We sell robot kits and 1:10 model cars. Their arm joints and steering need a stronger servo that drops into the brackets our customers already own. We ask for a high-torque digital RC servo motor in the standard hobby size.

1. Volume: 200,000 a year. It is a middle-priced product, and cost counts in every part.
2. Torque: 35 kg cm (3.4 N m) at stall on 7.4 V, and 0.8 N m rated, enough for about 3 kg on a 25 mm horn.
3. Speed: 60 degrees in 0.16 s without load on 7.4 V.
4. Travel: 270 degrees under control. Play at the output no more than 1 degree.
5. Bracket: an opening of 41 x 20.7 mm, relieved at one short edge for a lead. Rubber mounts for 4 mm holes, on a pattern of 48.8 x 10 mm. The output axis lies on the long centre line, 10.1 mm from the middle.
6. Room: no more than 31 mm below the bracket's face and 20 mm above it, output included.
7. Horns: the 25-tooth hobby spline, 5.9 mm over the teeth, with an M3 centre screw.
8. Mass: no more than 70 g without lead and horn.
9. Supply and signal: 6 to 8.4 V; pulses of 500 to 2,500 microseconds at 50 to 330 Hz; a fixed 300 mm lead with the usual three-pole servo plug of 2.54 mm pitch.
10. Abuse: it gets stalled for a second at a time, many times in its life, and must survive.
11. Environment: outdoors up to 40 °C, in rain, spray, mud and grit.
12. Service: it must open with common hand tools for repair and fresh grease.

The maker is a general small-drives firm. In house or close by it has die casting, machining, sheet metal work, stamping, plastic and rubber moulding, sintering, gear cutting, heat treatment, grinding and electronics assembly. It buys motors, bearings and fasteners from catalogues.

---

**What the bracket and the stall leave open**

The opening fixes the case at 40.4 x 20.2 mm, which leaves 0.3 mm at each end and 0.25 mm at each side. Stall sets the strength: 3.4 N m puts 3.4 / 0.025 = 136 N on a 25 mm horn. Steady use is about a quarter of that, so fatigue is judged at 0.8 N m and static strength at 3.4 N m.

**Motor and ratio**

The motor stands upright. A 17.1 mm can leaves 1.2 to 1.4 mm of case wall on each side, away from the seam; a 20 mm can would be almost as wide as the case. I take a brushed iron-core motor, 17.1 x 18 mm, with 0.0152 N m at 5 A and 21,700 rpm.

Speed allows a ratio of at most 21,700 / 62.5 = 347. Torque, at an estimated 73% efficiency, asks for at least 3.4 / (0.0152 x 0.73) = 306. I choose 343, near the top, because friction is the less certain figure.

A worm would hold position without power. At 40% efficiency it needs a ratio of 3.4 / (0.0152 x 0.4) = 559, and 60 degrees then takes 0.26 s. Spur gears win.

**Five stages on two pins**

Four stages would average 4.3 to 1. In the last one, at 11 mm centres and module 0.5, that means an 8-tooth pinion with only 0.36 mm of steel between its roots and a 2.5 mm pin. Five stages allow 12 teeth and a rim of 1.36 mm.

The stages are 10:25, 13:53, 15:51 and 14:52 at module 0.3, then 12:32 at module 0.5. Three share a centre distance of 9.9 mm, so four clusters run on two pins, back and forth above the motor. Pinions are shifted out by half a module, which keeps 10 teeth from being undercut, and wheels are shifted in by as much.

The last mesh carries 3.4 / 0.008 = 425 N, or 452 N along the line of action. Over 4.5 mm of face that is about 2,200 MPa of contact pressure at stall and 1,070 MPa at 0.8 N m. Case-hardened steel endures about 1,500 MPa, so it bears the steady load but only a limited number of stalls. The wheels and pinions from the first pinion onward are case-hardened 16MnCr5, as is the input pinion. The motor pinion, input wheel and first wheel see 10 to 20 N and are brass.

Sintered wheels would be cheaper, but their pores weaken the flanks where pressure is highest. The clusters' wheels are blanked from strip, broached and hobbed. Their pinions are turned and hobbed through, and the teeth are cut down at one end to carry the wheel, so torque passes by form and the press fit only holds the wheel still.

**The centre pin**

Both meshes of the third cluster push the same way: 425 + 163 N, about 600 N with the radial parts. Some 400 N of it goes to the pin's upper end, 4.1 mm from the middle of the last mesh. Bending is at most 400 x 4.1 = 1,640 N mm, or 1,070 MPa in a 2.5 mm pin. A 2 mm pin would see 2,090 MPa, so 2 mm is kept for the side pin. A 4 mm brass bush spreads the load in the plastic roof.

**Output shaft**

With the horn's force and the gear's force in the same direction, the upper bearing takes (452 x 11.8 + 136 x 22.6) / 16.25 = 517 N. With them opposed, the lower takes 177 N. A 618/8 (590 N static) and a 684 (225 N) carry this, knocks not counted. A plain upper bush would cost about 0.1 x 517 x 0.004 = 0.2 N m in friction, 6% of the torque.

The shaft is drawn brass spline rod, so the horn's teeth need no cutting. At the thread, 5.3 mm outside and 3 mm inside, stall torque gives 130 MPa of shear. Drawn C360 yields at about 180, but the horn's bending and the screw's pull have yet to be added. The output gear is pressed on from below. Its hub runs in the upper bearing and is bored clear of the spline, so the press does not swell the journal. The shaft's shoulder stands on the lower bearing, which takes the push of fitting a horn.

**Knowing the angle**

A magnetic sensor on the main board would sit 12 mm from the shaft's end, too far to read, and would need a longer shaft or a second board. A 12 mm potentiometer slides onto a flat on the shaft instead. Its 320 degree track covers the 270 degrees, and it reads the output itself, after all the gear play.

**A case in three mouldings**

The case is glass-filled nylon, about 16 g. In aluminium it would weigh about 32 g and bring the servo to 78 g. An aluminium middle part alone would help the heat, but it is a casting with machined seats and uses up much of the mass allowance.

At 200,000 a year three two-plate moulds pay. Every opening faces along the pull, and the lead's window is open at the rim, so no mould needs a slide. The outer walls have 0.5 to 2 degrees of draft. The ears are 3 mm thick, cored to a 1.6 mm skin, with a gusset each.

**Keeping mud out**

Each seam has a moulded gasket 0.9 mm high, squeezed to 0.65 mm. An O-ring of 1 mm cord sits in the 0.8 mm gap round the output hub, and each case screw has its own. Retaining compound closes the path between shaft and gear. The case squeezes a grommet onto the lead.

**Board and wires**

A board 34.2 x 14.9 mm lies under the motor and is soldered to its tabs. It carries the controller, a four-MOSFET bridge, a current shunt, a thermistor and a resettable fuse. Limiting the current to 5 A keeps gear loads the same at 8.4 V. Three thin wires with a loop of slack run from the potentiometer to a plug on the board. The lead is three 22 AWG cores.

**Assembly and service**

1. Press the pinion onto the motor. At 3.9 mm it passes the 4.05 mm hole in the plate, so the motor goes in from below and is screwed from above.
2. Fit the lower bearing and pins, then drop on the greased clusters in turn and the output with its upper bearing.
3. Lay the gasket and close the top case with its bush and O-ring.
4. Turn over. Fit the potentiometer, lower gasket, board, lead and cover, then the four 2 x 32 mm screws.

The same four screws open it. They hold all three case parts, so whoever changes a gear also frees the cover.

**Check against the brief**

- Volume: the processes suit it, but machine hours are still to be worked out. Cost: not costed, which must be done before release.
- Stall torque: to be tested. It needs 65% efficiency; I estimate 73%, but poor grease could bring 62%, or 33 kg cm. The current limit must then rise to 3.4 / (0.00304 x 343 x 0.62) = 5.3 A. At 80 °C the winding passes only 4.8 A on 7.4 V, so the motor must change to one of lower resistance.
- Rated torque: missed by at least 5% in constant lifting. At the 1 A continuous limit the motor gives at most 0.00304 x 343 x 0.73 = 0.76 N m, before its own friction. Lifting 3 kg on 25 mm takes 0.74 N m, so that is to be tested. Holding needs less current, since friction helps. The motor must change to one that gives 0.8 / (343 x 0.62) = 0.0038 N m continuously at its shaft, enough for poor grease too, at the same speed; its torque per ampere then stays the same, so the 1 A limit must rise by at least a quarter. It may be up to 3 mm longer, which takes the case to 30.7 mm below the bracket's face and adds 3 to 4 g.
- Speed: 0.158 s at full speed. That leaves 0.002 s for acceleration and the gears' drag, which must be worked out before the motor is chosen, as it may have to turn faster; then to be tested.
- Travel: provided for, 270 degrees; the controller's program sets the limits and is to be tested. There is no end stop; if the output is turned into the track's gap, the controller leaves the motor off.
- Play: estimated at 0.9 degrees, to be tested.
- Bracket: met, 40.4 x 20.2 mm in 41 x 20.7, with 4 mm holes at 48.8 x 10 and the axis 10.1 mm from the middle. Spline and M3 screw: met, 25 teeth on 5.9 mm.
- Room: met, 27.7 mm of 31 below and 18.0 mm of 20 above.
- Mass: not shown. The estimate is 62 g, but the stronger motor makes it 65 to 66 g of 70, so the parts' masses must be added up first.
- Supply, signal and lead: provided for; the controller's program is to be tested.
- Stall abuse: to be tested. One second puts 25 x 1.25 = 31 J into the winding. The last flanks are above their endurance at stall, so stalls use up gear life. How many they stand must be worked out against the number the buyer expects; if too few, the last gears need a wider face.
- 40 °C: missed for continuous lifting. The motor runs an estimated 55 to 70 K above the air, and the controller lowers the current from 80 °C, so this begins in air of 10 to 25 °C. That is at 1 A. A quarter more current in the same winding makes 1.25 x 1.25 = 1.56 times the heat, or a rise of 86 to 109 K, so the stronger motor also needs less resistance, and its own rise is still to be worked out. At 40 °C the rise may be only 80 - 40 = 40 K. Does the buyer want an aluminium middle case to bring it down, which has yet to be proved by test and may push the mass past 70 g, or will a lighter continuous load in warm air do?
- Water and grit: to be tested.
- Service: met for gears and grease, with a cross-head screwdriver. A new motor or board also needs a soldering iron.

The upper bearing stays open: it has only 14% in hand at 3.4 N m, or 2% at the 3.8 N m that 73% efficiency would give at 5 A, too little for knocks. At 5.3 A that becomes 4.0 N m and about 610 N, above its 590 N, so it must change to one with a higher static rating. One more trade-off: the pinions' bores must be lapped after the wheels are pressed on.

The model below still has the 18 mm motor, the 618/8 bearing and the nylon middle case. I will not release it until the stronger motor and upper bearing are chosen and the buyer has answered on warm air, since all three decide the case moulds.

design.py (build123d, millimetres) builds the pieces and their assembly, and ends with product, the parts list, where each made piece names the folder of its shop programs. Its other words: bodies: what moves as one, the first standing still; joins: how the copies of a body hold; joints: a tree, each at 0 in the pose drawn; couples: gears, screws, belts and cables; cables: drawn only; order: each copy with the way it comes from, and how far; show: about six seconds of the product at work; yearly: how many are made in a year; spec: the ratings, loads, sizes and flows of such a product; drives: what moves each axis; tools: tool points with their payload. Part 1 of 2:

FILE: design.py
import math

from build123d import *


# Levels named _Z count from the upper seam; the bottom cover, the board and the lead are placed from the floor.
# ---- case
CASE_L, CASE_W, CASE_R = 40.4, 20.2, 1.4
COVER_H, MIDDLE_H, TOP_H = 11.2, 16.3, 10.5
SEAM_H = COVER_H + MIDDLE_H
DRAFT, COVER_DRAFT = 0.5, 1
EDGE_R, BLEND_R, EAR_BLEND_R, SEAM_BREAK = 0.5, 0.3, 0.2, 0.15
WALL, MIDDLE_WALL, LIP_WALL = 1.2, 1.5, 2
LIP_INSET, LIP_H, LIP_PLAY = 1.15, 1.3, 0.1  # the spigot that locates each seam
SKIRT, REBATE_H = 0.45, 0.65  # rebate for the seam's gasket
GASKET_W, GASKET_H, GASKET_R = 0.45, 0.9, 0.2  # drawn at its free height, which the rebate squeezes by 0.25
SPIGOT_GAP = 6.5  # a spigot is left out where the motor or a wheel comes close to the wall
ROOM_R, FLOOR_R = 0.5, 0.3  # inside corners
LEAD_IN = 0.3
WAIST = MIDDLE_H * math.tan(math.radians(DRAFT))  # how far the lower seam lies inside the upper one

# ---- top case
OUTPUT_X = -10.1
DECK_W, DECK_H, DECK_END_X, DECK_DRAFT = 18.5, 2.4, 17.1, 2
DECK_Z = TOP_H + DECK_H
COLLAR_D, COLLAR_H, COLLAR_BORE, COLLAR_LIP = 13, 1.5, 6.2, 1.1
COLLAR_Z = DECK_Z + COLLAR_H
GROOVE_X, GROOVE_W, GROOVE_R, GROOVE_DEPTH = 1.6, 1, 3.1, 0.3
LABEL_X, LABEL_L, LABEL_W, LABEL_DEPTH = 8.6, 10.6, 15.6, 0.15
EAR_SPAN, EAR_W, EAR_Z, EAR_T = 54.4, 17.8, 0.2, 3
EAR_TOP_Z = EAR_Z + EAR_T
EAR_PITCH_X, EAR_PITCH_Y, EAR_HOLE_D, EAR_SLOT_W = 48.8, 10, 4, 2.3  # standard servo mounting pattern
EAR_RIM = 0.75
EAR_POCKET_DEPTH, EAR_PAD_D, EAR_PAD_H = 1.4, 3, 0.2
GUSSET_T, GUSSET_ROOT_Z, GUSSET_TIP_Z = 1.8, 7.1, 4.5

# ---- bottom cover
SCREW_X, SCREW_Y = 17.4, 7.3
NOTCH_R, NOTCH_DEPTH, HEAD_BORE = 2.4, 1.7, 4
HEAD_SEAT_H = 3.7
WINDOW_W, WINDOW_H = 5, 2.5
PRY_W, PRY_H, PRY_DEPTH = 0.8, 0.7, 0.3
DIMPLE_D, DIMPLE_DEPTH, GATE_D = 2.6, 0.3, 1.1

# ---- screws
SCREW_D, SCREW_L, SCREW_CLEAR, SCREW_PILOT = 2, 32, 2.2, 1.7
SCREW_HEAD_D, SCREW_HEAD_H = 3.8, 1.65
POST_R = 2  # corner posts round the screws
SCREW_RING_CORD, SCREW_RING_BORE, SCREW_RING_DEPTH = 0.5, 3.2, 0.4
MOTOR_SCREW_D, MOTOR_SCREW_L, MOTOR_SCREW_CLEAR = 1.6, 3, 1.8
MOTOR_SCREW_HEAD_D, MOTOR_SCREW_HEAD_H = 3.2, 1.3
POT_SCREW_L, POT_SCREW_FLANGE_D, POT_SCREW_FLANGE_T = 5, 5.2, 0.5

# ---- gear train: module, teeth of the pinion, teeth of the wheel, face width of the wheel
# The motor drives the input cluster on the side pin; the first, second and third follow on the centre and side pins in turn.
# The last two pinions, which carry most, keep a rim of 1.2 tooth depths round their pins, the two before them over one depth.
STAGES = {1: (0.3, 10, 25, 1.21), 2: (0.3, 13, 53, 1.21), 3: (0.3, 15, 51, 1.21), 4: (0.3, 14, 52, 3.04), 5: (0.5, 12, 32, 4.5)}
SHIFT, BACKLASH, PRESSURE_ANGLE = 0.5, 0.03, 20  # pinions are shifted out and wheels in
CENTRES = {n: m * (pinion + wheel) / 2 for n, (m, pinion, wheel, _) in STAGES.items()}
RATIOS = {n: wheel / pinion for n, (_, pinion, wheel, _) in STAGES.items()}
CENTRE_PIN_X = OUTPUT_X + CENTRES[5]
SIDE_PIN_X = CENTRE_PIN_X + CENTRES[4]
MOTOR_X = SIDE_PIN_X - CENTRES[1]
WHEEL_Z = {1: -4.9, 2: -3.3, 3: -1.7, 4: -0.1, 5: 3.25}  # underside of each stage's wheel
THRUST_H, THRUST_WALL, THRUST_BREAK = 0.3, 0.65, 0.05  # a plain collar under each cluster is its thrust face
END_PLAY, TOP_PLAY = 0.05, 0.1  # under each cluster, and between the gears and the top case
PAD_Z = {n: z - THRUST_H - END_PLAY for n, z in WHEEL_Z.items()}  # the face that each cluster stands on
PINION_TOP_Z = {1: -3.6, 2: PAD_Z[3], 3: PAD_Z[4], 4: 3.05, 5: WHEEL_Z[5] + STAGES[5][3]}
STUB_D = {2: 4.2, 3: 4.7, 4: 4.5, 5: 6.6}  # the pinions' teeth are turned down to this where the wheel sits
STUB_PRESS, STUB_ROOT_PLAY = 0.01, 0.1  # a wheel grips the stub's tips only, which closes the running bore by 0.005
GEAR_ROOM, TOOTH_BREAK = 0.2, 0.15
CENTRE_PIN_D, CENTRE_PIN_L, SIDE_PIN_D, SIDE_PIN_L = 2.5, 18, 2, 16
PIN_UNDER = {2: SIDE_PIN_D, 3: CENTRE_PIN_D, 4: SIDE_PIN_D, 5: CENTRE_PIN_D}  # the pin that each stage's pinion runs on
RUN_PLAY, SEAT_PLAY, PIN_PRESS, PIN_END_ROOM = 0.03, 0.02, 0.02, 0.3
PLATE_Z, PLATE_T = -6.9, 1.4  # the middle case's plate; both pins pass through it and stop on the motor's face
BUSH_D, BUSH_PRESS = 4, 0.04  # spreads the centre pin's load in the top case
BUSH_Z = PINION_TOP_Z[5] + TOP_PLAY
BUSH_L = PLATE_Z + CENTRE_PIN_L + PIN_END_ROOM - BUSH_Z
PIN_BOSS_WALL, CENTRE_BOSS_D, RIB_T = 1.1, 6, 0.9
MOTOR_PINION_L = 1.8

# ---- output shaft and its bearings
SPLINE_D, SPLINE_ROOT_D, SPLINE_TEETH, SPLINE_LAND = 5.9, 5.3, 25, 0.14  # 25T hobby servo spline
SPLINE_Z, SPLINE_CHAMFER = 18.2, 0.45
HORN_THREAD, HORN_THREAD_L, HORN_TAP_DRILL, HORN_DRILL_L, HORN_SINK_D = 3, 5, 2.5, 6.5, 3.8  # M3 horn screw
# At 3.4 N m on a 25 mm horn the bearings carry up to 520 and 180 N; their static ratings are 590 and 225 N.
UPPER_BEARING = (8, 16, 4)  # 618/8, the open 688: bore, outside, width
LOWER_BEARING = (4, 9, 4)  # 684ZZ
UPPER_BEARING_Z, LOWER_BEARING_Z, SEAT_PRESS = 7.95, -8.3, 0.04
UPPER_SEAT_Z = UPPER_BEARING_Z + UPPER_BEARING[2] + TOP_PLAY  # the output's end play lies above the upper bearing
ROOF_Z, ROOF_REACH = UPPER_BEARING_Z + TOP_PLAY, 5  # the top case is solid round the upper bearing
SHAFT_SEAL_CORD, SHAFT_SEAL_BORE = 1, 9.6
HUB_RECESS_D, HUB_RECESS = 8.4, 0.3  # in the collar's lip
HUB_Z, HUB_SHOULDER_D = COLLAR_Z - COLLAR_LIP + HUB_RECESS - 2 * TOP_PLAY, 9.6  # the output gear's hub runs in the bearing and the seal
HUB_BORE, GEAR_STOP_Z = 6, 7.2  # the hub is bored clear of the spline, so that the press fit does not swell its journal
GEAR_SEAT_D, SPLINE_PRESS, SHANK_D = 5.7, 0.02, 4.8  # the spline is turned down where the gear sits, and away below it
TANG_D, TANG_FLAT, TANG_Z, TANG_L, CENTRE_HOLE_D = 3.6, 1.2, -12.7, 4.1, 1.2  # D end for the potentiometer
SEAT_WALL, SEAT_HOLE_D = 1, 7.8  # round and under the lower bearing

# ---- motor (020 frame), potentiometer, board and lead
MOTOR_D, MOTOR_L, MOTOR_CAP_D, MOTOR_CAP_L = 17.1, 18, 16.5, 2
MOTOR_BOSS_D, MOTOR_BOSS_H, MOTOR_SHAFT_D, MOTOR_SCREW_PITCH = 4, 1, 1.5, 10
MOTOR_PILOT_D, MOTOR_ROOM_D = MOTOR_BOSS_D + 0.05, MOTOR_D + 0.2  # the can lies close to both side walls, which carry off its heat
MOTOR_PIP_D, MOTOR_PIP_H, MOTOR_PIP_AT = 1.3, 0.8, (-4, 4)  # clocks the motor by a hole in its face
KNURL_DEPTH, KNURL_RIDGES = 0.08, 12  # on the motor's shaft, half above and half below its diameter
MOTOR_TAB_W, MOTOR_TAB_T, MOTOR_TAB_L, MOTOR_TAB_PITCH = 1.2, 0.3, 1.1, 10
POT_D, POT_H, POT_ROTOR_D, POT_TAB_W, POT_TAB_REACH = 12, 4.5, 5.6, 6, 7.8
POT_LUG_PITCH, POT_LUG_L, POT_LUG_REACH = 2, 2, 7
POT_Z = LOWER_BEARING_Z - SEAT_WALL
POT_SCREW_REACH, POT_SCREW_ANGLE = 8.1, 45
POT_PROUD, POT_PLAY = 0.15, 0.02  # it stands proud of its cup, so that the screw clamps it, and the shaft slides in its rotor
POT_SCREW_AT = (OUTPUT_X + POT_SCREW_REACH * math.cos(math.radians(POT_SCREW_ANGLE)), POT_SCREW_REACH * math.sin(math.radians(POT_SCREW_ANGLE)))
BOARD_T, BOARD_LEFT_X, BOARD_RIGHT_X, BOARD_W, BOARD_NOTCH_R = 0.8, -17.6, 16.6, 14.9, 3.65
BOARD_TOP_H = SEAM_H + PLATE_Z - MOTOR_L  # the board lies against the motor's brush cap and two posts of the middle case
BOARD_H = BOARD_TOP_H - BOARD_T
BOARD_BOSS_HOLE, BOARD_TAB_HOLE, BOARD_LEAD_HOLE, BOARD_LEAD_PITCH = 4.2, 1.5, 1, 1.8
BOARD_POST_D, BOARD_POST_X, BOARD_POST_Y, BOARD_PEG_D, BOARD_PEG_L = 1.8, -12.6, 6.7, 1, 0.7
LEAD_WIRE_D, LEAD_BEND_R, LEAD_X, LEAD_H = 1.3, 4, 14.8, COVER_H - WINDOW_H / 2  # flat lead, 3 x 22 AWG
LEAD_PLUG_SIZE, LEAD_PLUG_PITCH, LEAD_PLUG_AT = (14, 7.9, 2.6), 2.54, (0, 15.5)  # JR servo plug, for 0.64 square pins
LEAD_PLUG_PIN_HOLE, LEAD_PLUG_WIRE_HOLE, LEAD_PLUG_KEY = 1, 1.7, 0.6
PRONG_T, PRONG_L, PRONG_PITCH = 1.2, 1.2, 2.8  # the grommet's back stop
GROMMET_W, GROMMET_T, GROMMET_H, GROMMET_SQUEEZE, NOSE_L = 7, 1.25, 5.2, 0.2, 0.8
GROMMET_X = CASE_L / 2 - WAIST - LIP_INSET - GROMMET_T
HEADER_X, HEADER_SIZE, PLUG_SIZE, PLUG_H, PLUG_PITCH = -15.6, (2.9, 5, 4.25), (1.9, 3.6, 3.2), 6.3, 1  # JST SH, three poles
PLUG_GRIP, WIRE_D = 0.04, 0.4
BOARD_POSTS = [(BOARD_POST_X, side * BOARD_POST_Y) for side in (-1, 1)]
SCREW_PLACES = [(sx * SCREW_X, sy * SCREW_Y) for sx in (-1, 1) for sy in (-1, 1)]
UP = (Align.CENTER, Align.CENTER, Align.MIN)
DOWN = (Align.CENTER, Align.CENTER, Align.MAX)


def level(z):
    return Plane.XY.offset(z)


def drafted(plan, height, angle, end_r=0):
    """A prism on a plan with hollow corners, its sides leaning in by the angle, its far end rounded."""
    with BuildPart() as prism:
        extrude(plan, height, dir=(0, 0, 1))
        draft(prism.faces().filter_by(Plane.XY, reverse=True), level(plan.center().Z), math.copysign(1, height) * angle)
        if end_r:
            fillet(prism.faces().sort_by(Axis.Z)[-1 if height > 0 else 0].edges(), end_r)
    return prism.part


def outline(inset, z):
    """The case's plan, set in from the upper seam."""
    with BuildSketch(level(z)) as plan:
        RectangleRounded(CASE_L - 2 * inset, CASE_W - 2 * inset, max(CASE_R - inset, EDGE_R))
    return plan.sketch


def corners(radius, z=0):
    """Four rounded squares that run from the case screws out past the corners."""
    with BuildSketch(level(z)) as plan:
        with Locations([(x + math.copysign(5, x), y + math.copysign(5, y)) for x, y in SCREW_PLACES]):
            RectangleRounded(10 + 2 * radius, 10 + 2 * radius, radius)
    return plan.sketch


def room(inset, z, post=POST_R):
    """The plan of the hollow inside a wall, less the corner posts."""
    with BuildSketch(level(z)) as plan:
        Rectangle(CASE_L - 2 * inset, CASE_W - 2 * inset)
        add(corners(post), mode=Mode.SUBTRACT)
        fillet([v for v in plan.vertices() if abs(v.X) > SCREW_X + 0.1 or abs(v.Y) > SCREW_Y + 0.1], ROOM_R)
    return plan.sketch


def deck_plan(inset, z, end_x):
    with BuildSketch(level(z)) as plan:
        with Locations((OUTPUT_X, 0)):
            Circle(DECK_W / 2 - inset)
            Rectangle(end_x - OUTPUT_X, DECK_W - 2 * inset, align=(Align.MIN, Align.CENTER))
    return plan.sketch


def ear_holes(grow, z):
    """The four open mounting holes."""
    with BuildSketch(level(z)) as plan:
        with GridLocations(EAR_PITCH_X, EAR_PITCH_Y, 2, 2):
            Circle(EAR_HOLE_D / 2 + grow)
        with GridLocations(EAR_SPAN, EAR_PITCH_Y, 2, 2):
            Rectangle(EAR_SPAN - EAR_PITCH_X, EAR_SLOT_W + 2 * grow)
    return plan.sketch


def tip_radius(stage, wheel):
    m, pinion_teeth, wheel_teeth, _ = STAGES[stage]
    return m * (wheel_teeth / 2 + 1 - SHIFT if wheel else pinion_teeth / 2 + 1 + SHIFT)


def ears():
    """Both mounting ears as one slab, with a gusset on each and blended upper edges."""
    root_x, tip_x = CASE_L / 2 - EDGE_R, EAR_SPAN / 2 - EAR_T * math.tan(math.radians(DRAFT))
    with BuildPart() as slab:
        with BuildSketch(level(EAR_Z)):
            RectangleRounded(EAR_SPAN, EAR_W, EDGE_R)
        extrude(amount=EAR_T, taper=DRAFT)
        with BuildSketch(Plane.XZ) as gusset:
            Polygon((root_x, EAR_TOP_Z), (tip_x, EAR_TOP_Z), (tip_x, GUSSET_TIP_Z), (root_x, GUSSET_ROOT_Z), align=None)
            fillet(gusset.vertices().group_by(Axis.X)[-1].sort_by(Axis.Y)[-1], EDGE_R)
            mirror(about=Plane.YZ)
        extrude(amount=GUSSET_T / 2, both=True)
        draft([f for f in slab.faces(Select.LAST).filter_by(Plane.XZ) if abs(f.center().Y) < GUSSET_T], level(EAR_TOP_Z), COVER_DRAFT)
        rim = slab.edges().filter_by_position(Axis.Z, EAR_TOP_Z - 0.01, EAR_TOP_Z + 0.01).filter_by(lambda e: abs(e.center().Y) > GUSSET_T)
        ridge = slab.edges().filter_by(lambda e: e.center().Z > EAR_TOP_Z + 0.1 and abs(e.center().X) > CASE_L / 2 and abs(e.center().Y) > EDGE_R)
        fillet(rim + ridge, EAR_BLEND_R)
    return slab.part


def make_top_case():
    ceiling_z, deck_ceiling_z = TOP_H - WALL, DECK_Z - WALL
    with BuildPart() as top:
        # raised deck over the gears, sloped at the motor's end
        extrude(deck_plan(0, TOP_H, DECK_END_X + 1), DECK_H, taper=DECK_DRAFT)
        split(bisect_by=Plane((DECK_END_X, 0, TOP_H), z_dir=(1, 0, 1)), keep=Keep.BOTTOM)
        fillet([e for e in top.edges() if e.center().Z > TOP_H + 0.1 and e.bounding_box().max.X - e.bounding_box().min.X > 0.5], BLEND_R)
        # shell
        extrude(outline(0, 0), TOP_H, taper=DRAFT)
        fillet(top.faces().filter_by(Plane.XY).sort_by(Axis.Z)[1].outer_wire().edges(), EDGE_R)
        # collar round the output
        with BuildSketch(level(DECK_Z)):
            with Locations((OUTPUT_X, 0)):
                Circle(COLLAR_D / 2)
        extrude(amount=COLLAR_H, taper=DECK_DRAFT)
        fillet(top.edges(Select.LAST).filter_by(GeomType.CIRCLE), BLEND_R)
        # groove across the deck, and the label's recess
        with BuildSketch(level(DECK_Z)):
            with Locations((GROOVE_X, 0)):
                Circle(GROOVE_R + GROOVE_W / 2)
                Rectangle(GROOVE_W, CASE_W)
                Circle(GROOVE_R - GROOVE_W / 2, mode=Mode.SUBTRACT)
            split(bisect_by=Plane.YZ.offset(GROOVE_X + GROOVE_W / 2), keep=Keep.BOTTOM)
        extrude(amount=-GROOVE_DEPTH, mode=Mode.SUBTRACT)
        with BuildSketch(level(DECK_Z)):
            with Locations((LABEL_X, 0)):
                RectangleRounded(LABEL_L, LABEL_W, EDGE_R)
        extrude(amount=-LABEL_DEPTH, mode=Mode.SUBTRACT)
        # ears with their gussets and open holes
        add(ears())
        for hole in ear_holes(0, EAR_TOP_Z).faces():
            add(drafted(hole, -EAR_T, DRAFT), mode=Mode.SUBTRACT)
        # the ears are cored out from below, round an ejector pad
        with BuildSketch(level(EAR_Z)):
            Rectangle(EAR_SPAN - 2 * EAR_RIM, EAR_W - 2 * EAR_RIM)
            Rectangle(CASE_L, CASE_W, mode=Mode.SUBTRACT)
            add(ear_holes(EAR_RIM, 0), mode=Mode.SUBTRACT)
        extrude(amount=EAR_POCKET_DEPTH, mode=Mode.SUBTRACT)
        with Locations([(side * (CASE_L + EAR_PAD_D + 1) / 2, 0, EAR_Z + EAR_POCKET_DEPTH) for side in (-1, 1)]):
            Cylinder(EAR_PAD_D / 2, EAR_PAD_H, align=DOWN)
        # gear room, with the corner posts scalloped round the output gear
        add(drafted(room(WALL, 0), ceiling_z, DRAFT, FLOOR_R), mode=Mode.SUBTRACT)
        with BuildSketch(level(ceiling_z)):
            with Locations((OUTPUT_X, 0)):
                Circle(tip_radius(5, True) + GEAR_ROOM)
        extrude(amount=-ceiling_z, taper=-DRAFT, mode=Mode.SUBTRACT)
        extrude(deck_plan(WALL, ceiling_z, DECK_END_X - DECK_H), DECK_H, taper=DECK_DRAFT, mode=Mode.SUBTRACT)
        # solid roof round the upper bearing, and bosses for the two pins, which ribs tie to the deck
        with BuildSketch(level(ROOF_Z)):
            add(outline(WALL / 2, 0))
            split(bisect_by=Plane.YZ.offset(OUTPUT_X + ROOF_REACH), keep=Keep.BOTTOM)
        extrude(amount=ceiling_z + FLOOR_R - ROOF_Z)
        with BuildSketch(level(ROOF_Z), mode=Mode.PRIVATE) as roof:
            with Locations((OUTPUT_X, 0)):
                Circle(UPPER_BEARING[1] / 2 + PIN_BOSS_WALL)
                Rectangle(ROOF_REACH, CASE_W, align=(Align.MIN, Align.CENTER))
            with Locations((CENTRE_PIN_X, 0)):
                Circle(BUSH_D / 2 + PIN_BOSS_WALL)
            add(deck_plan(WALL / 2, 0, DECK_END_X), mode=Mode.INTERSECT)
        add(drafted(roof.sketch, deck_ceiling_z - ROOF_Z, -DRAFT))
        side_boss_z = PINION_TOP_Z[4] + TOP_PLAY
        with BuildSketch(level(side_boss_z)):
            with Locations((SIDE_PIN_X, 0)):
                Circle(SIDE_PIN_D / 2 + PIN_BOSS_WALL)
        extrude(amount=deck_ceiling_z - side_boss_z, taper=-COVER_DRAFT)
        chamfer(top.edges(Select.LAST).sort_by(Axis.Z)[0], LEAD_IN)
        with BuildSketch(level(ceiling_z)):
            with Locations((CENTRE_PIN_X, 0), (SIDE_PIN_X, 0)):
                Rectangle(RIB_T, DECK_W - WALL)
            with Locations((CENTRE_PIN_X, 0)):
                Rectangle(CENTRES[4], RIB_T, align=(Align.MIN, Align.CENTER))
        extrude(amount=deck_ceiling_z - ceiling_z)
        with BuildSketch(Plane.YZ.offset(SIDE_PIN_X)):
            Polygon((0, side_boss_z), (DECK_W / 2 - 2 * WALL, ceiling_z), (2 * WALL - DECK_W / 2, ceiling_z), align=None)
        extrude(amount=RIB_T / 2, both=True)
        # bearing seat, O-ring room and the hole for the shaft
        with BuildSketch(Plane.XZ.shift_origin((OUTPUT_X, 0, 0))):
            seat_r, seal_r, lip_z = (UPPER_BEARING[1] - SEAT_PRESS) / 2, SHAFT_SEAL_BORE / 2, COLLAR_Z - COLLAR_LIP
            Polygon((0, ROOF_Z), (seat_r + LEAD_IN, ROOF_Z), (seat_r, ROOF_Z + LEAD_IN), (seat_r, UPPER_SEAT_Z), (seal_r + LEAD_IN, UPPER_SEAT_Z),
                    (seal_r, UPPER_SEAT_Z + LEAD_IN), (seal_r, lip_z), (HUB_RECESS_D / 2, lip_z), (HUB_RECESS_D / 2, lip_z + HUB_RECESS),
                    (COLLAR_BORE / 2, lip_z + HUB_RECESS), (COLLAR_BORE / 2, COLLAR_Z), (0, COLLAR_Z), align=None)
        revolve(axis=Axis((OUTPUT_X, 0, 0), (0, 0, 1)), mode=Mode.SUBTRACT)
        # the bush is pressed in; the side pin slips in, so that it stays in the middle case when this one is lifted
        for x, d, z, end_z in ((CENTRE_PIN_X, BUSH_D - BUSH_PRESS, ROOF_Z, BUSH_Z + BUSH_L),
                               (SIDE_PIN_X, SIDE_PIN_D + SEAT_PLAY, side_boss_z, PLATE_Z + SIDE_PIN_L + PIN_END_ROOM)):
            with Locations(Location((x, 0, z), (180, 0, 0))):
                CounterSinkHole(d / 2, d / 2 + LEAD_IN, end_z - z, 90)
        # socket for the middle case's spigot, the gasket's rebate and the screws' pilot holes
        extrude(outline(LIP_INSET - LIP_PLAY, 0), LIP_H, mode=Mode.SUBTRACT)
        extrude(outline(SKIRT, 0), REBATE_H, mode=Mode.SUBTRACT)
        with Locations([Location((x, y, LIP_H), (180, 0, 0)) for x, y in SCREW_PLACES]):
            CounterSinkHole(SCREW_PILOT / 2, SCREW_CLEAR / 2, ceiling_z - LIP_H, 90)
    return top.part


def make_middle_case():
    plate_top_z, cup_rim_z, socket_z = PLATE_Z + PLATE_T, POT_Z - POT_H + POT_PROUD, LIP_H - MIDDLE_H
    bearing_top_z, board_z, wall_y = LOWER_BEARING_Z + LOWER_BEARING[2], BOARD_TOP_H - SEAM_H, CASE_W / 2 - WALL
    with BuildPart() as middle:
        extrude(outline(0, 0), -MIDDLE_H, taper=DRAFT)
        chamfer(middle.edges().group_by(Axis.Z)[0] + middle.edges().group_by(Axis.Z)[-1], SEAM_BREAK)
        # spigot for the top case, and the rooms above and below the plate
        extrude(outline(LIP_INSET, 0), LIP_H)
        chamfer(middle.edges().group_by(Axis.Z)[-1], SEAM_BREAK)
        add(drafted(room(LIP_WALL, LIP_H), plate_top_z - LIP_H, DRAFT, FLOOR_R), mode=Mode.SUBTRACT)
        add(drafted(room(MIDDLE_WALL + WAIST, -MIDDLE_H), MIDDLE_H + PLATE_Z, DRAFT, FLOOR_R), mode=Mode.SUBTRACT)
        extrude(outline(WAIST + LIP_INSET - LIP_PLAY, -MIDDLE_H), LIP_H, mode=Mode.SUBTRACT)
        extrude(outline(WAIST + SKIRT, -MIDDLE_H), REBATE_H, mode=Mode.SUBTRACT)
        # the walls are scalloped round the first and the second wheel
        for x, stage in ((CENTRE_PIN_X, 2), (SIDE_PIN_X, 3)):
            with BuildSketch(level(PAD_Z[stage])):
                with Locations((x, 0)):
                    Circle(tip_radius(stage, True) + GEAR_ROOM)
            extrude(amount=LIP_H - PAD_Z[stage], taper=-DRAFT, mode=Mode.SUBTRACT)
        with Locations((CASE_L / 2, 0, 0)):
            Box(2 * LIP_WALL, SPIGOT_GAP, LIP_H, align=UP, mode=Mode.SUBTRACT)
        # on the plate: bosses for the lower bearing and the pins, a web between them, and room for the motor pinion
        for x, d, z in ((OUTPUT_X, LOWER_BEARING[1] + 2 * SEAT_WALL, bearing_top_z), (CENTRE_PIN_X, CENTRE_BOSS_D, PAD_Z[2]),
                        (SIDE_PIN_X, SIDE_PIN_D + 2 * PIN_BOSS_WALL, PAD_Z[1])):
            with Locations((x, 0, plate_top_z)):
                Cylinder(d / 2, z - plate_top_z, align=UP)
        with Locations((OUTPUT_X, 0, plate_top_z)):
            Box(CENTRES[5], PLATE_T, bearing_top_z - plate_top_z, align=(Align.MIN, Align.CENTER, Align.MIN))
        with Locations((MOTOR_X, 0, plate_top_z)):
            Cylinder(tip_radius(1, False) + GEAR_ROOM, PAD_Z[2] - plate_top_z, align=UP, mode=Mode.SUBTRACT)
            Cylinder(MOTOR_PILOT_D / 2, PLATE_T, align=DOWN, mode=Mode.SUBTRACT)
        # under the plate: the potentiometer's cup with its screw boss, and two posts whose pegs locate the board
        with Locations((OUTPUT_X, 0, PLATE_Z)):
            Cylinder((POT_D + SEAT_WALL) / 2, PLATE_Z - POT_Z, align=DOWN)
        with BuildSketch(level(PLATE_Z), mode=Mode.PRIVATE) as cup:
            with Locations((OUTPUT_X, 0)):
                Circle(POT_D / 2 + SEAT_WALL)
                Rectangle(POT_D, POT_TAB_W + 2 * LIP_PLAY, align=(Align.MAX, Align.CENTER), mode=Mode.SUBTRACT)
            with Locations(POT_SCREW_AT):
                Circle(POST_R + LEAD_IN)
                Rectangle(2 * POST_R, wall_y - POT_SCREW_AT[1], align=(Align.CENTER, Align.MIN))
            with Locations([(x, math.copysign(wall_y + BOARD_POST_Y, y) / 2) for x, y in BOARD_POSTS]):
                Rectangle(WALL, wall_y - BOARD_POST_Y)
            with Locations((OUTPUT_X, 0)):
                Circle(POT_D / 2 + LIP_PLAY, mode=Mode.SUBTRACT)
        add(drafted(cup.sketch, cup_rim_z - PLATE_Z, DRAFT))
        with BuildSketch(level(board_z)):
            with Locations(BOARD_POSTS):
                Circle(BOARD_POST_D / 2)
        extrude(amount=PLATE_Z - board_z, taper=-DRAFT)
        with Locations([(x, y, board_z) for x, y in BOARD_POSTS]):
            Cylinder(BOARD_PEG_D / 2, BOARD_PEG_L, align=DOWN)
        chamfer(middle.edges().group_by(Axis.Z)[0], LEAD_IN)
        # the motor's room, scalloped out of both side walls, and the pip that clocks the motor
        with BuildSketch(level(PLATE_Z)):
            with Locations((MOTOR_X, 0)):
                Circle(MOTOR_ROOM_D / 2)
        extrude(amount=socket_z - PLATE_Z, taper=-DRAFT, mode=Mode.SUBTRACT)
        with Locations((MOTOR_X + MOTOR_PIP_AT[0], MOTOR_PIP_AT[1], PLATE_Z)):
            Cone(MOTOR_PIP_D / 2 - SEAM_BREAK, MOTOR_PIP_D / 2, MOTOR_PIP_H, align=DOWN)
        # seats and holes
        with Locations((OUTPUT_X, 0, bearing_top_z)):
            CounterSinkHole((LOWER_BEARING[1] - SEAT_PRESS) / 2, LOWER_BEARING[1] / 2 + LEAD_IN, LOWER_BEARING[2], 90)
            Hole(SEAT_HOLE_D / 2, bearing_top_z - POT_Z)
        with Locations([(MOTOR_X, side * MOTOR_SCREW_PITCH / 2, PLATE_Z) for side in (-1, 1)]):
            Cylinder(MOTOR_SCREW_CLEAR / 2, PLATE_T, align=UP, mode=Mode.SUBTRACT)
        for x, d, z in ((CENTRE_PIN_X, CENTRE_PIN_D - PIN_PRESS, PAD_Z[2]), (SIDE_PIN_X, SIDE_PIN_D - PIN_PRESS, PAD_Z[1])):
            with Locations((x, 0, z)):
                CounterSinkHole(d / 2, d / 2 + SEAM_BREAK, z - PLATE_Z, 90)
        with Locations(Location((*POT_SCREW_AT, cup_rim_z), (180, 0, 0))):
            CounterSinkHole(SCREW_PILOT / 2, SCREW_CLEAR / 2, POT_SCREW_L + 1, 90)
        with Locations([(x, y, LIP_H) for x, y in SCREW_PLACES]):
            Cone(SCREW_CLEAR / 2 + WAIST, SCREW_CLEAR / 2, MIDDLE_H, align=DOWN, mode=Mode.SUBTRACT)
        # pad that presses the grommet onto the lead, and two ribs that end in prongs behind it
        with BuildSketch(level(socket_z)):
            with Locations((GROMMET_X, 0)):
                Rectangle(GROMMET_T, GROMMET_W, align=(Align.MIN, Align.CENTER))
        extrude(amount=PLATE_Z - socket_z, taper=-DRAFT)
        back_x, tip_z = GROMMET_X - PRONG_L, LEAD_H + LEAD_WIRE_D / 2 + LEAD_IN - SEAM_H
        with BuildSketch(*[Plane.XZ.offset(side * PRONG_PITCH / 2) for side in (-1, 1)]):
            Polygon((back_x - LEAD_IN, PLATE_Z), (back_x, tip_z), (GROMMET_X - LEAD_IN, tip_z), (GROMMET_X, tip_z + LEAD_IN), (GROMMET_X, socket_z),
                    (GROMMET_X + LEAD_IN, socket_z), (GROMMET_X + LEAD_IN, PLATE_Z), align=None)
        extrude(amount=PRONG_T / 2, both=True)
        draft([f for f in middle.faces(Select.LAST).filter_by(Plane.XZ) if abs(f.center().Y) < PRONG_PITCH], level(tip_z), -DRAFT)
    return middle.part


def make_bottom_cover():
    with BuildPart() as cover:
        # shell with a notch for a screw at each corner
        extrude(outline(WAIST, COVER_H), -COVER_H, taper=COVER_DRAFT)
        extrude(corners(NOTCH_R), NOTCH_DEPTH, mode=Mode.SUBTRACT)
        low = cover.edges().filter_by(lambda e: e.bounding_box().max.Z < NOTCH_DEPTH + 0.01)
        roots = low.filter_by(lambda e: e.center().Z > NOTCH_DEPTH - 0.01 and abs(e.center().X) < SCREW_X + NOTCH_R - EDGE_R and abs(e.center().Y) < SCREW_Y + NOTCH_R - EDGE_R)
        fillet(low - roots, BLEND_R)
        # spigot for the middle case, and the room for the board
        extrude(outline(WAIST + LIP_INSET, COVER_H), LIP_H)
        chamfer(cover.edges().group_by(Axis.Z)[-1], SEAM_BREAK)
        shoulder_h = HEAD_SEAT_H + WALL
        add(drafted(room(WAIST + LIP_WALL, COVER_H + LIP_H), shoulder_h - COVER_H - LIP_H, DRAFT), mode=Mode.SUBTRACT)
        inset = WAIST + LIP_WALL + (COVER_H + LIP_H - shoulder_h) * math.tan(math.radians(DRAFT))
        add(drafted(room(inset, shoulder_h, NOTCH_R + RIB_T), WALL - shoulder_h, DRAFT, FLOOR_R), mode=Mode.SUBTRACT)
        # the motor's room in both side walls, and the pads that hold the board against the middle case's posts
        with BuildSketch(level(BOARD_TOP_H)):
            with Locations((MOTOR_X, 0)):
                Circle(MOTOR_ROOM_D / 2)
        extrude(amount=COVER_H + LIP_H - BOARD_TOP_H, taper=-DRAFT, mode=Mode.SUBTRACT)
        with Locations((MOTOR_X, 0, COVER_H)):
            Box(SPIGOT_GAP, CASE_W, LIP_H, align=UP, mode=Mode.SUBTRACT)
        with Locations([(x, y + math.copysign(EDGE_R, y), WALL) for x, y in BOARD_POSTS]):
            Box(BOARD_POST_D, BOARD_POST_D + 2 * EDGE_R, BOARD_H - WALL, align=UP)
        # counterbores
        with Locations([Location((x, y, NOTCH_DEPTH), (180, 0, 0)) for x, y in SCREW_PLACES]):
            Hole(HEAD_BORE / 2, HEAD_SEAT_H - NOTCH_DEPTH)
            Hole(SCREW_RING_BORE / 2, HEAD_SEAT_H + SCREW_RING_DEPTH - NOTCH_DEPTH)
        with BuildSketch(level(HEAD_SEAT_H)):
            with Locations(SCREW_PLACES):
                Circle(SCREW_CLEAR / 2)
        extrude(amount=COVER_H + LIP_H - HEAD_SEAT_H, taper=-DRAFT, mode=Mode.SUBTRACT)
        # window for the lead with the grommet's pocket behind it, and the pry notch opposite
        with BuildSketch(level(COVER_H - WINDOW_H)):
            with Locations((CASE_L / 2, 0)):
                Rectangle(2 * LIP_WALL, WINDOW_W)
        extrude(amount=WINDOW_H + LIP_H, taper=-COVER_DRAFT, mode=Mode.SUBTRACT)
        with BuildSketch(level(COVER_H + LIP_H - GROMMET_H + 2 * GROMMET_SQUEEZE)):
            with Locations((GROMMET_X, 0)):
                Rectangle(GROMMET_T, GROMMET_W - 2 * GROMMET_SQUEEZE, align=(Align.MIN, Align.CENTER))
        extrude(amount=GROMMET_H, taper=-DRAFT, mode=Mode.SUBTRACT)
        with Locations((WAIST - CASE_L / 2, 0, COVER_H)):
            Box(2 * PRY_DEPTH, PRY_W, PRY_H, align=DOWN, mode=Mode.SUBTRACT)
        # dimple round the gate's pip, which ends level with the surface
        with BuildSketch():
            Circle(DIMPLE_D / 2)
            Circle(GATE_D / 2, mode=Mode.SUBTRACT)
        extrude(amount=DIMPLE_DEPTH, mode=Mode.SUBTRACT)
    return cover.part


def make_grommet():
    with BuildPart() as grommet:
        with BuildSketch():
            with Locations((0, COVER_H + LIP_H + GROMMET_SQUEEZE - LEAD_H)):
                RectangleRounded(GROMMET_W, GROMMET_H, EDGE_R, align=(Align.CENTER, Align.MAX))
        extrude(amount=GROMMET_T)
        with BuildSketch(level(GROMMET_T)):  # nose that fills the window round the lead, and bears on the gasket across it
            Rectangle(WINDOW_W + GROMMET_SQUEEZE, WINDOW_H + GROMMET_SQUEEZE)
        extrude(amount=NOSE_L)
        with BuildSketch():  # the lead's own section, which the case's squeeze closes on it
            with GridLocations(LEAD_WIRE_D, 0, 3, 1):
                Circle(LEAD_WIRE_D / 2)
            Rectangle(2 * LEAD_WIRE_D, LEAD_WIRE_D / 2)
        extrude(amount=GROMMET_T + NOSE_L, mode=Mode.SUBTRACT)
        with BuildSketch():  # flared where the lead turns down to the board
            SlotOverall(3 * LEAD_WIRE_D + 2 * LEAD_IN, LEAD_WIRE_D + 2 * LEAD_IN)
        extrude(amount=GROMMET_T / 2, taper=20, mode=Mode.SUBTRACT)
    return grommet.part


def seam_gasket(inset):
    with BuildPart() as gasket:
        with BuildSketch():
            add(outline(inset, 0))
            add(outline(inset + GASKET_W, 0), mode=Mode.SUBTRACT)
        extrude(amount=GASKET_H / 2, both=True)
        fillet(gasket.edges().filter_by(Axis.Z, reverse=True), GASKET_R)
    return gasket.part


def make_gasket():  # it hugs the middle case's spigot
    return seam_gasket(LIP_INSET - GASKET_W)


def make_lower_gasket():  # it lies snug inside the middle case's skirt
    return seam_gasket(WAIST + SKIRT)


def make_pin_bush():
    with BuildPart() as bush:
        Cylinder(BUSH_D / 2, BUSH_L, align=UP)
        chamfer(bush.edges().filter_by(GeomType.CIRCLE), TOOTH_BREAK)
        with Locations(Location((0, 0, 0), (180, 0, 0))):
            CounterSinkHole((CENTRE_PIN_D + SEAT_PLAY) / 2, (CENTRE_PIN_D + SEAT_PLAY) / 2 + LEAD_IN, BUSH_L, 90)
    return bush.part


def tooth_gaps(module, teeth, shift, thinning, shallower=0):
    """The gaps between involute teeth, with a tooth on +x."""
    pitch_r, alpha = module * teeth / 2, math.radians(PRESSURE_ANGLE)
    base_r, root_r = pitch_r * math.cos(alpha), pitch_r + module * (shift - 1.25) + shallower
    start_r, end_r = max(base_r, root_r), pitch_r + module * (shift + 1.05)
    thickness = module * (math.pi / 2 + 2 * shift * math.tan(alpha)) - thinning

    def flank(r):
        roll = math.acos(min(base_r / r, 1))
        half = math.pi / teeth - thickness / (2 * pitch_r) - (math.tan(alpha) - alpha) + (math.tan(roll) - roll)
        return r * math.cos(half), r * math.sin(half)

    with BuildSketch() as gap:
        with BuildLine():
            side = Spline([flank(start_r + (end_r - start_r) * (k / 5) ** 1.5) for k in range(6)])
            if root_r < base_r:
                Line(flank(root_r), side @ 0)
            mirror(about=Plane.XZ)
            for r in (root_r, end_r):
                x, y = flank(r)
                ThreePointArc((x, y), (r, 0), (x, -y))
        make_face()
    with BuildSketch() as gaps:
        with PolarLocations(0, teeth, 180 / teeth):
            add(gap.sketch)
    return gaps.sketch


def pinion_length(stage):
    return PINION_TOP_Z[stage] - WHEEL_Z[stage - 1] + THRUST_H


def stub_length(stage):
    return STAGES[stage - 1][3] + THRUST_H


def pinion_profile(stage):
    """Radius and height of each corner of a pinion's blank, from its thrust collar up to the wheel's shoulder."""
    collar_r, stub_r, c = PIN_UNDER[stage] / 2 + THRUST_WALL, STUB_D[stage] / 2, TOOTH_BREAK
    return [(collar_r - THRUST_BREAK, 0), (collar_r, THRUST_BREAK), (collar_r, THRUST_H), (stub_r - c, THRUST_H), (stub_r, THRUST_H + c),
            (stub_r, stub_length(stage)), (tip_radius(stage, False), stub_length(stage))]


def cluster_pinion(stage):
    """A pinion whose teeth are turned down at its lower end, where they carry the wheel of the stage before."""
    module, teeth, _, _ = STAGES[stage]
    length, tip_r, bore_r = pinion_length(stage), tip_radius(stage, False), (PIN_UNDER[stage] + RUN_PLAY) / 2
    with BuildPart() as pinion:
        with BuildSketch(Plane.XZ):
            Polygon((0, 0), *pinion_profile(stage), (tip_r, length - TOOTH_BREAK), (tip_r - TOOTH_BREAK, length), (0, length), align=None)
        revolve(axis=Axis.Z)
        with Locations(Location((0, 0, 0), (180, 0, 0))):
            CounterSinkHole(bore_r, bore_r + LEAD_IN, length, 90)
        extrude(tooth_gaps(module, teeth, SHIFT, 0), length, mode=Mode.SUBTRACT)
    return pinion.part


def stub_section(stage):
    """The hole that is pressed over a pinion's stub: tight on the tips, at size on the flanks and clear of the roots."""
    module, teeth, _, _ = STAGES[stage]
    with BuildSketch() as hole:
        Circle((STUB_D[stage] - STUB_PRESS) / 2)
        add(tooth_gaps(module, teeth, SHIFT, 0, shallower=STUB_ROOT_PLAY), mode=Mode.SUBTRACT)
    return hole.sketch


def cluster_wheel(stage):
    module, _, teeth, width = STAGES[stage]
    with BuildPart() as wheel:
        Cylinder(tip_radius(stage, True), width, align=UP)
        extrude(stub_section(stage + 1), width, mode=Mode.SUBTRACT)
        extrude(tooth_gaps(module, teeth, -SHIFT, BACKLASH), width, mode=Mode.SUBTRACT)
    return wheel.part


def make_motor_pinion():
    module, teeth, _, _ = STAGES[1]
    with BuildPart() as pinion:
        Cylinder(tip_radius(1, False), MOTOR_PINION_L, align=UP)
        chamfer(pinion.edges().filter_by(GeomType.CIRCLE), TOOTH_BREAK)
        Hole(MOTOR_SHAFT_D / 2)
        extrude(tooth_gaps(module, teeth, SHIFT, 0), MOTOR_PINION_L, mode=Mode.SUBTRACT)
    return pinion.part


def make_input_wheel():
    return cluster_wheel(1)


def make_input_pinion():
    return cluster_pinion(2)


def make_first_wheel():
    return cluster_wheel(2)


def make_first_pinion():
    return cluster_pinion(3)


def make_second_wheel():
    return cluster_wheel(3)


def make_second_pinion():
    return cluster_pinion(4)


def make_third_wheel():
    return cluster_wheel(4)


def make_third_pinion():
    return cluster_pinion(5)


def spline_outline(tip_d=SPLINE_D, less=0):
    """The corners of the spline's teeth, with a land at each tip and root; the tips may be turned down."""
    pitch = 2 * math.pi / SPLINE_TEETH
    tip, root = SPLINE_LAND / SPLINE_D, pitch / 2 - SPLINE_LAND / SPLINE_ROOT_D
    tip += (root - tip) * (SPLINE_D - tip_d) / (SPLINE_D - SPLINE_ROOT_D)
    tooth = [(SPLINE_ROOT_D, -root), (tip_d, -tip), (tip_d, tip), (SPLINE_ROOT_D, root)]
    return [((d - less) / 2 * math.cos(turn + k * pitch), (d - less) / 2 * math.sin(turn + k * pitch)) for k in range(SPLINE_TEETH) for d, turn in tooth]


def gear_profile():
    """Radius and height of each corner of the output gear's blank, from the end of its hub down to the rim."""
    hub_r, tip_r, width, c = UPPER_BEARING[0] / 2, tip_radius(5, True), STAGES[5][3], TOOTH_BREAK
    end, shoulder = HUB_Z - WHEEL_Z[5], UPPER_BEARING_Z - WHEEL_Z[5]
    return [(hub_r - c, end), (hub_r, end - 2 * c), (hub_r, shoulder), (HUB_SHOULDER_D / 2, shoulder), (HUB_SHOULDER_D / 2, width), (tip_r - c, width), (tip_r, width - c)]


def make_output_gear():
    module, _, teeth, width = STAGES[5]
    length, tip_r = HUB_Z - WHEEL_Z[5], tip_radius(5, True)
    with BuildPart() as gear:
        with BuildSketch(Plane.XZ):
            Polygon((0, length), *gear_profile(), (tip_r, TOOTH_BREAK), (tip_r - TOOTH_BREAK, 0), (0, 0), align=None)
        revolve(axis=Axis.Z)
        with Locations((0, 0, length)):
            CounterSinkHole(HUB_BORE / 2, HUB_BORE / 2 + LEAD_IN, HUB_Z - GEAR_STOP_Z, 90)
        with BuildSketch():
            Polygon(*spline_outline(GEAR_SEAT_D, SPLINE_PRESS), align=None)
        extrude(amount=length, mode=Mode.SUBTRACT)
        extrude(tooth_gaps(module, teeth, -SHIFT, BACKLASH), width, mode=Mode.SUBTRACT)
    return gear.part


def shaft_profile():
    """Radius and height of each corner of the output shaft, from the potentiometer's end up to the gear's stop.
    The shank's shoulder stands on the lower bearing, which so takes the push of fitting a horn."""
    journal_r, shoulder_z, c = LOWER_BEARING[0] / 2, LOWER_BEARING_Z + LOWER_BEARING[2], LEAD_IN
    return [(TANG_D / 2 - c, TANG_Z), (TANG_D / 2, TANG_Z + c), (TANG_D / 2, TANG_Z + TANG_L), (journal_r, TANG_Z + TANG_L + c), (journal_r, shoulder_z),
            (SHANK_D / 2, shoulder_z), (SHANK_D / 2, WHEEL_Z[5] - 2 * c), (GEAR_SEAT_D / 2, WHEEL_Z[5] + c), (GEAR_SEAT_D / 2, GEAR_STOP_Z)]


def make_output_shaft():
    with BuildPart() as shaft:
        # drawn spline rod, turned down for the gear, the lower bearing and the potentiometer
        with BuildSketch(level(TANG_Z)):
            Polygon(*spline_outline(), align=None)
        extrude(amount=SPLINE_Z - TANG_Z)
        with BuildSketch(Plane.XZ):
            Polygon((0, TANG_Z), *shaft_profile(), (SPLINE_D / 2 + SPLINE_CHAMFER, GEAR_STOP_Z), (SPLINE_D / 2 + SPLINE_CHAMFER, SPLINE_Z - 2 * SPLINE_CHAMFER),
                    (SPLINE_D / 2 - SPLINE_CHAMFER, SPLINE_Z), (0, SPLINE_Z), align=None)
        revolve(axis=Axis.Z, mode=Mode.INTERSECT)
        with Locations((TANG_FLAT, 0, TANG_Z)):
            Box(TANG_D, TANG_D, TANG_L, align=(Align.MIN, Align.CENTER, Align.MIN), mode=Mode.SUBTRACT)
        with Locations((0, 0, TANG_Z)):  # centre hole
            Cone(CENTRE_HOLE_D / 2, 0, CENTRE_HOLE_D / 2 / math.tan(math.radians(30)), align=UP, mode=Mode.SUBTRACT)
        # hole for the horn's screw
        with Locations((0, 0, SPLINE_Z)):
            CounterSinkHole(HORN_THREAD / 2, HORN_SINK_D / 2, HORN_THREAD_L, 90)
            Hole(HORN_TAP_DRILL / 2, HORN_DRILL_L)
    return shaft.part


def board_plan():
    with BuildSketch() as plan:
        with Locations((BOARD_LEFT_X, 0)):
            Rectangle(BOARD_RIGHT_X - BOARD_LEFT_X, BOARD_W, align=(Align.MIN, Align.CENTER))
        add(corners(BOARD_NOTCH_R), mode=Mode.SUBTRACT)
        with Locations([(x, y + math.copysign(BOARD_PEG_D, y)) for x, y in BOARD_POSTS]):  # slots for the middle case's pegs
            SlotCenterToCenter(2 * BOARD_PEG_D, BOARD_PEG_D + LIP_PLAY, rotation=90, mode=Mode.SUBTRACT)
    return plan.sketch

def make_board():
    with BuildPart() as board:
        extrude(board_plan(), BOARD_T)
        with Locations((MOTOR_X, 0, BOARD_T)):
            Hole(BOARD_BOSS_HOLE / 2)
            with GridLocations(0, MOTOR_TAB_PITCH, 1, 2):
                Hole(BOARD_TAB_HOLE / 2)
        with Locations((LEAD_X, 0, BOARD_T)):
            with GridLocations(0, BOARD_LEAD_PITCH, 1, 3):
                Hole(BOARD_LEAD_HOLE / 2)
    return board.part


# ---- bought parts
def make_motor():
    with BuildPart() as motor:
        Cylinder(MOTOR_D / 2, MOTOR_L - MOTOR_CAP_L, align=DOWN)
        Cylinder(MOTOR_CAP_D / 2, MOTOR_L, align=DOWN)
        fillet(motor.faces().sort_by(Axis.Z)[-1].edges(), EDGE_R)
        Cylinder(MOTOR_BOSS_D / 2, MOTOR_BOSS_H, align=UP)
        chamfer(motor.edges().group_by(Axis.Z)[-1], LEAD_IN)
        with Locations((0, 0, -MOTOR_L)):
            Cylinder(MOTOR_BOSS_D / 2, MOTOR_BOSS_H, align=DOWN)
            with GridLocations(0, MOTOR_TAB_PITCH, 1, 2):
                Box(MOTOR_TAB_W, MOTOR_TAB_T, MOTOR_TAB_L, align=DOWN)
        with Locations((0, 0, MOTOR_BOSS_H)):
            Hole(MOTOR_SHAFT_D / 2 + 0.02, MOTOR_L + MOTOR_BOSS_H)
        with GridLocations(0, MOTOR_SCREW_PITCH, 1, 2):
            Hole(MOTOR_SCREW_D / 2, MOTOR_SCREW_L)
        with Locations(MOTOR_PIP_AT):
            Hole((MOTOR_PIP_D + LIP_PLAY) / 2, MOTOR_BOSS_H)
    return motor.part


def make_motor_shaft():
    end_z = PINION_TOP_Z[1] - PLATE_Z
    with BuildPart() as shaft:
        with Locations((0, 0, end_z)):
            Cylinder(MOTOR_SHAFT_D / 2, MOTOR_L + end_z - END_PLAY, align=DOWN)
        chamfer(shaft.edges().group_by(Axis.Z)[-1], TOOTH_BREAK)
        with BuildSketch(level(end_z - LEAD_IN)):  # straight knurl
            Circle((MOTOR_SHAFT_D + KNURL_DEPTH) / 2)
        extrude(amount=LEAD_IN - MOTOR_PINION_L)
        with BuildSketch(level(end_z)):
            with PolarLocations(MOTOR_SHAFT_D / 2 + KNURL_DEPTH / 2, KNURL_RIDGES):
                Ellipse(KNURL_DEPTH, 2 * KNURL_DEPTH)
        extrude(amount=-MOTOR_PINION_L, mode=Mode.SUBTRACT)
    return shaft.part


def make_potentiometer():
    with BuildPart() as pot:
        with BuildSketch():
            Circle(POT_D / 2)
            Rectangle(POT_TAB_REACH, POT_TAB_W, align=(Align.MAX, Align.CENTER))
        extrude(amount=-POT_H)
        chamfer(pot.edges().group_by(Axis.Z)[-1], LEAD_IN)
        Hole(POT_ROTOR_D / 2 + 0.02, POT_H - EDGE_R)
        with Locations((-POT_LUG_REACH, 0, -POT_H)):
            with GridLocations(0, POT_LUG_PITCH, 1, 3):
                Box(MOTOR_TAB_T, MOTOR_TAB_W, POT_LUG_L, align=DOWN)
    return pot.part


def make_potentiometer_rotor():
    with BuildPart() as rotor:
        with BuildSketch():
            Circle(POT_ROTOR_D / 2)
            with BuildSketch(mode=Mode.SUBTRACT):
                Circle((TANG_D + POT_PLAY) / 2)
                split(bisect_by=Plane.YZ.offset(TANG_FLAT), keep=Keep.BOTTOM)
        extrude(amount=EDGE_R + 0.02 - POT_H)
        chamfer(rotor.faces().sort_by(Axis.Z)[-1].inner_wires()[0].edges(), LEAD_IN)
    return rotor.part


def bearing_ring(size, outer):
    """A miniature bearing's inner ring, or its outer ring with the balls and cage as a solid."""
    bore, outside, width = size
    ring_t = (outside - bore) / 8
    with BuildPart() as ring:
        with BuildSketch():
            Circle(outside / 2 if outer else bore / 2 + ring_t)
            Circle(bore / 2 + ring_t + 0.02 if outer else bore / 2, mode=Mode.SUBTRACT)
        extrude(amount=width)
        chamfer(ring.edges().filter_by(GeomType.CIRCLE).group_by(SortBy.RADIUS)[-1 if outer else 0], 0.1)
        if outer:
            with Locations((0, 0, 0), (0, 0, width)):
                Cylinder(outside / 2 - ring_t, 0.2, mode=Mode.SUBTRACT)
    return ring.part


def make_upper_bearing_inner():
    return bearing_ring(UPPER_BEARING, False)


def make_upper_bearing_outer():
    return bearing_ring(UPPER_BEARING, True)


def make_lower_bearing_inner():
    return bearing_ring(LOWER_BEARING, False)


def make_lower_bearing_outer():
    return bearing_ring(LOWER_BEARING, True)


def dowel(d, length):
    with BuildPart() as pin:
        Cylinder(d / 2, length, align=UP)
        chamfer(pin.edges().filter_by(GeomType.CIRCLE), 0.2)
    return pin.part


def make_centre_pin():
    return dowel(CENTRE_PIN_D, CENTRE_PIN_L)


def make_side_pin():
    return dowel(SIDE_PIN_D, SIDE_PIN_L)


def o_ring(bore, cord):
    with BuildPart() as ring:
        Torus((bore + cord) / 2, cord / 2)
    return ring.part


def make_shaft_seal():
    return o_ring(UPPER_BEARING[0], SHAFT_SEAL_CORD)


def make_screw_seal():
    return o_ring(SCREW_D, SCREW_RING_CORD)


def pan_screw(d, length, head_d, head_h, point, flange_d=0):
    """A pan-head screw with a cross recess; point is the length and end diameter of its tip."""
    with BuildPart() as screw:
        Cylinder(head_d / 2, head_h, align=UP)
        fillet(screw.edges().group_by(Axis.Z)[-1], head_h / 2)
        if flange_d:
            Cylinder(flange_d / 2, POT_SCREW_FLANGE_T, align=UP)
        Cylinder(d / 2, length - point[0], align=DOWN)
        with Locations((0, 0, -length)):
            Cone(point[1] / 2, d / 2, point[0], align=UP)
        with BuildSketch(Plane.XZ, Plane.YZ):
            Polygon((-d / 2, head_h), (-d / 6, head_h / 4), (d / 6, head_h / 4), (d / 2, head_h), align=None)
        extrude(amount=d / 8, both=True, mode=Mode.SUBTRACT)
    return screw.part


def make_case_screw():
    return pan_screw(SCREW_D, SCREW_L, SCREW_HEAD_D, SCREW_HEAD_H, (1.6, 0.4))


def make_motor_screw():
    return pan_screw(MOTOR_SCREW_D, MOTOR_SCREW_L, MOTOR_SCREW_HEAD_D, MOTOR_SCREW_HEAD_H, (0.2, 1.2))


def make_pot_screw():
    return pan_screw(SCREW_D, POT_SCREW_L, SCREW_HEAD_D, SCREW_HEAD_H, (0.4, 1.4), POT_SCREW_FLANGE_D)


def make_lead_plug():
    """JR servo plug for ground, plus and signal; the wires enter at x = 0, and two bevelled edges key it."""
    length = LEAD_PLUG_SIZE[0]
    with BuildPart() as plug:
        Box(*LEAD_PLUG_SIZE, align=(Align.MAX, Align.CENTER, Align.CENTER))
        chamfer(plug.edges().filter_by(Axis.X).group_by(Axis.Z)[-1], LEAD_PLUG_KEY)
        for x, size in ((0, LEAD_PLUG_WIRE_HOLE), (-length, LEAD_PLUG_PIN_HOLE)):
            with BuildSketch(Plane.YZ.offset(x)):
                with GridLocations(LEAD_PLUG_PITCH, 0, 3, 1):
                    Rectangle(size, size)
            extrude(amount=length / 2 - EDGE_R, both=True, mode=Mode.SUBTRACT)
    return plug.part


def make_sensor_header():
    with BuildPart() as header:
        Box(*HEADER_SIZE, align=UP)
        with Locations((0, 0, HEADER_SIZE[2])):
            Box(*PLUG_SIZE, align=DOWN, mode=Mode.SUBTRACT)
            with Locations((PLUG_SIZE[0] / 2, 0, 0)):  # keyway
                Box(EDGE_R, PLUG_PITCH, PLUG_SIZE[2], align=DOWN, mode=Mode.SUBTRACT)
    return header.part


def make_sensor_plug():
    with BuildPart() as plug:
        Box(PLUG_SIZE[0], PLUG_SIZE[1] + PLUG_GRIP, PLUG_SIZE[2], align=DOWN)
        chamfer(plug.edges().group_by(Axis.Z)[0], LEAD_IN)
        with Locations((PLUG_SIZE[0] / 2, 0, 0)):  # key
            Box(EDGE_R, PLUG_PITCH, PLUG_SIZE[2] - LEAD_IN, align=DOWN)
        Box(HEADER_SIZE[0], HEADER_SIZE[1] - 1, PLUG_H - HEADER_SIZE[2], align=UP)
    return plug.part


def place(x, z, turn=0, y=0):
    return Location((x, y, SEAM_H + z), (0, 0, turn))


def upside_down(x, y, height):
    return Location((x, y, height), (180, 0, 0))


def meshed(stage, wheel_turn, toward):
    """The turn of a stage's pinion, which lies in the direction toward from its wheel."""
    return (toward + 180 + 180 / STAGES[stage][1] - (wheel_turn - toward) * RATIOS[stage]) % 360


# Each cluster's turn follows from the one that it drives, with the output in its middle position.
THIRD_TURN = meshed(5, 0, 0)
SECOND_TURN = meshed(4, THIRD_TURN, 0)
FIRST_TURN = meshed(3, SECOND_TURN, 180)
INPUT_TURN = meshed(2, FIRST_TURN, 0)
MOTOR_TURN = meshed(1, INPUT_TURN, 180)

if __name__ == "__main__":
    case_screw, screw_seal, motor_screw = make_case_screw(), make_screw_seal(), make_motor_screw()
    assembly = Compound(children=[
        place(0, 0) * make_middle_case(),  # Middle case-1
        place(0, 0) * make_top_case(),  # Top case-1
        Location((0, 0, 0)) * make_bottom_cover(),  # Bottom cover-1
        place(0, REBATE_H / 2) * make_gasket(),  # Gasket-1
        place(0, REBATE_H / 2 - MIDDLE_H) * make_lower_gasket(),  # Lower gasket-1
        *[upside_down(x, y, HEAD_SEAT_H) * case_screw for x, y in SCREW_PLACES],  # Case screw
        *[Location((x, y, HEAD_SEAT_H + SCREW_RING_DEPTH / 2)) * screw_seal for x, y in SCREW_PLACES],  # Screw seal
        place(MOTOR_X, PLATE_Z) * make_motor(),  # Motor-1
        place(MOTOR_X, PLATE_Z) * make_motor_shaft(),  # Motor shaft-1
        *[place(MOTOR_X, PLATE_Z + PLATE_T, y=side * MOTOR_SCREW_PITCH / 2) * motor_screw for side in (-1, 1)],  # Motor screw
        place(MOTOR_X, PINION_TOP_Z[1] - MOTOR_PINION_L, MOTOR_TURN) * make_motor_pinion(),  # Motor pinion-1
        place(CENTRE_PIN_X, PLATE_Z) * make_centre_pin(),  # Centre pin-1
        place(CENTRE_PIN_X, BUSH_Z) * make_pin_bush(),  # Pin bush-1
        place(SIDE_PIN_X, PLATE_Z) * make_side_pin(),  # Side pin-1
        place(SIDE_PIN_X, WHEEL_Z[1], INPUT_TURN) * make_input_wheel(),  # Input wheel-1
        place(SIDE_PIN_X, WHEEL_Z[1] - THRUST_H, INPUT_TURN) * make_input_pinion(),  # Input pinion-1
        place(CENTRE_PIN_X, WHEEL_Z[2], FIRST_TURN) * make_first_wheel(),  # First wheel-1
        place(CENTRE_PIN_X, WHEEL_Z[2] - THRUST_H, FIRST_TURN) * make_first_pinion(),  # First pinion-1
        place(SIDE_PIN_X, WHEEL_Z[3], SECOND_TURN) * make_second_wheel(),  # Second wheel-1
        place(SIDE_PIN_X, WHEEL_Z[3] - THRUST_H, SECOND_TURN) * make_second_pinion(),  # Second pinion-1
        place(CENTRE_PIN_X, WHEEL_Z[4], THIRD_TURN) * make_third_wheel(),  # Third wheel-1
        place(CENTRE_PIN_X, WHEEL_Z[4] - THRUST_H, THIRD_TURN) * make_third_pinion(),  # Third pinion-1
        place(OUTPUT_X, WHEEL_Z[5]) * make_output_gear(),  # Output gear-1
        place(OUTPUT_X, 0) * make_output_shaft(),  # Output shaft-1
        place(OUTPUT_X, UPPER_BEARING_Z) * make_upper_bearing_inner(),  # Upper bearing inner-1
        place(OUTPUT_X, UPPER_BEARING_Z) * make_upper_bearing_outer(),  # Upper bearing outer-1
        place(OUTPUT_X, LOWER_BEARING_Z) * make_lower_bearing_inner(),  # Lower bearing inner-1
        place(OUTPUT_X, LOWER_BEARING_Z) * make_lower_bearing_outer(),  # Lower bearing outer-1
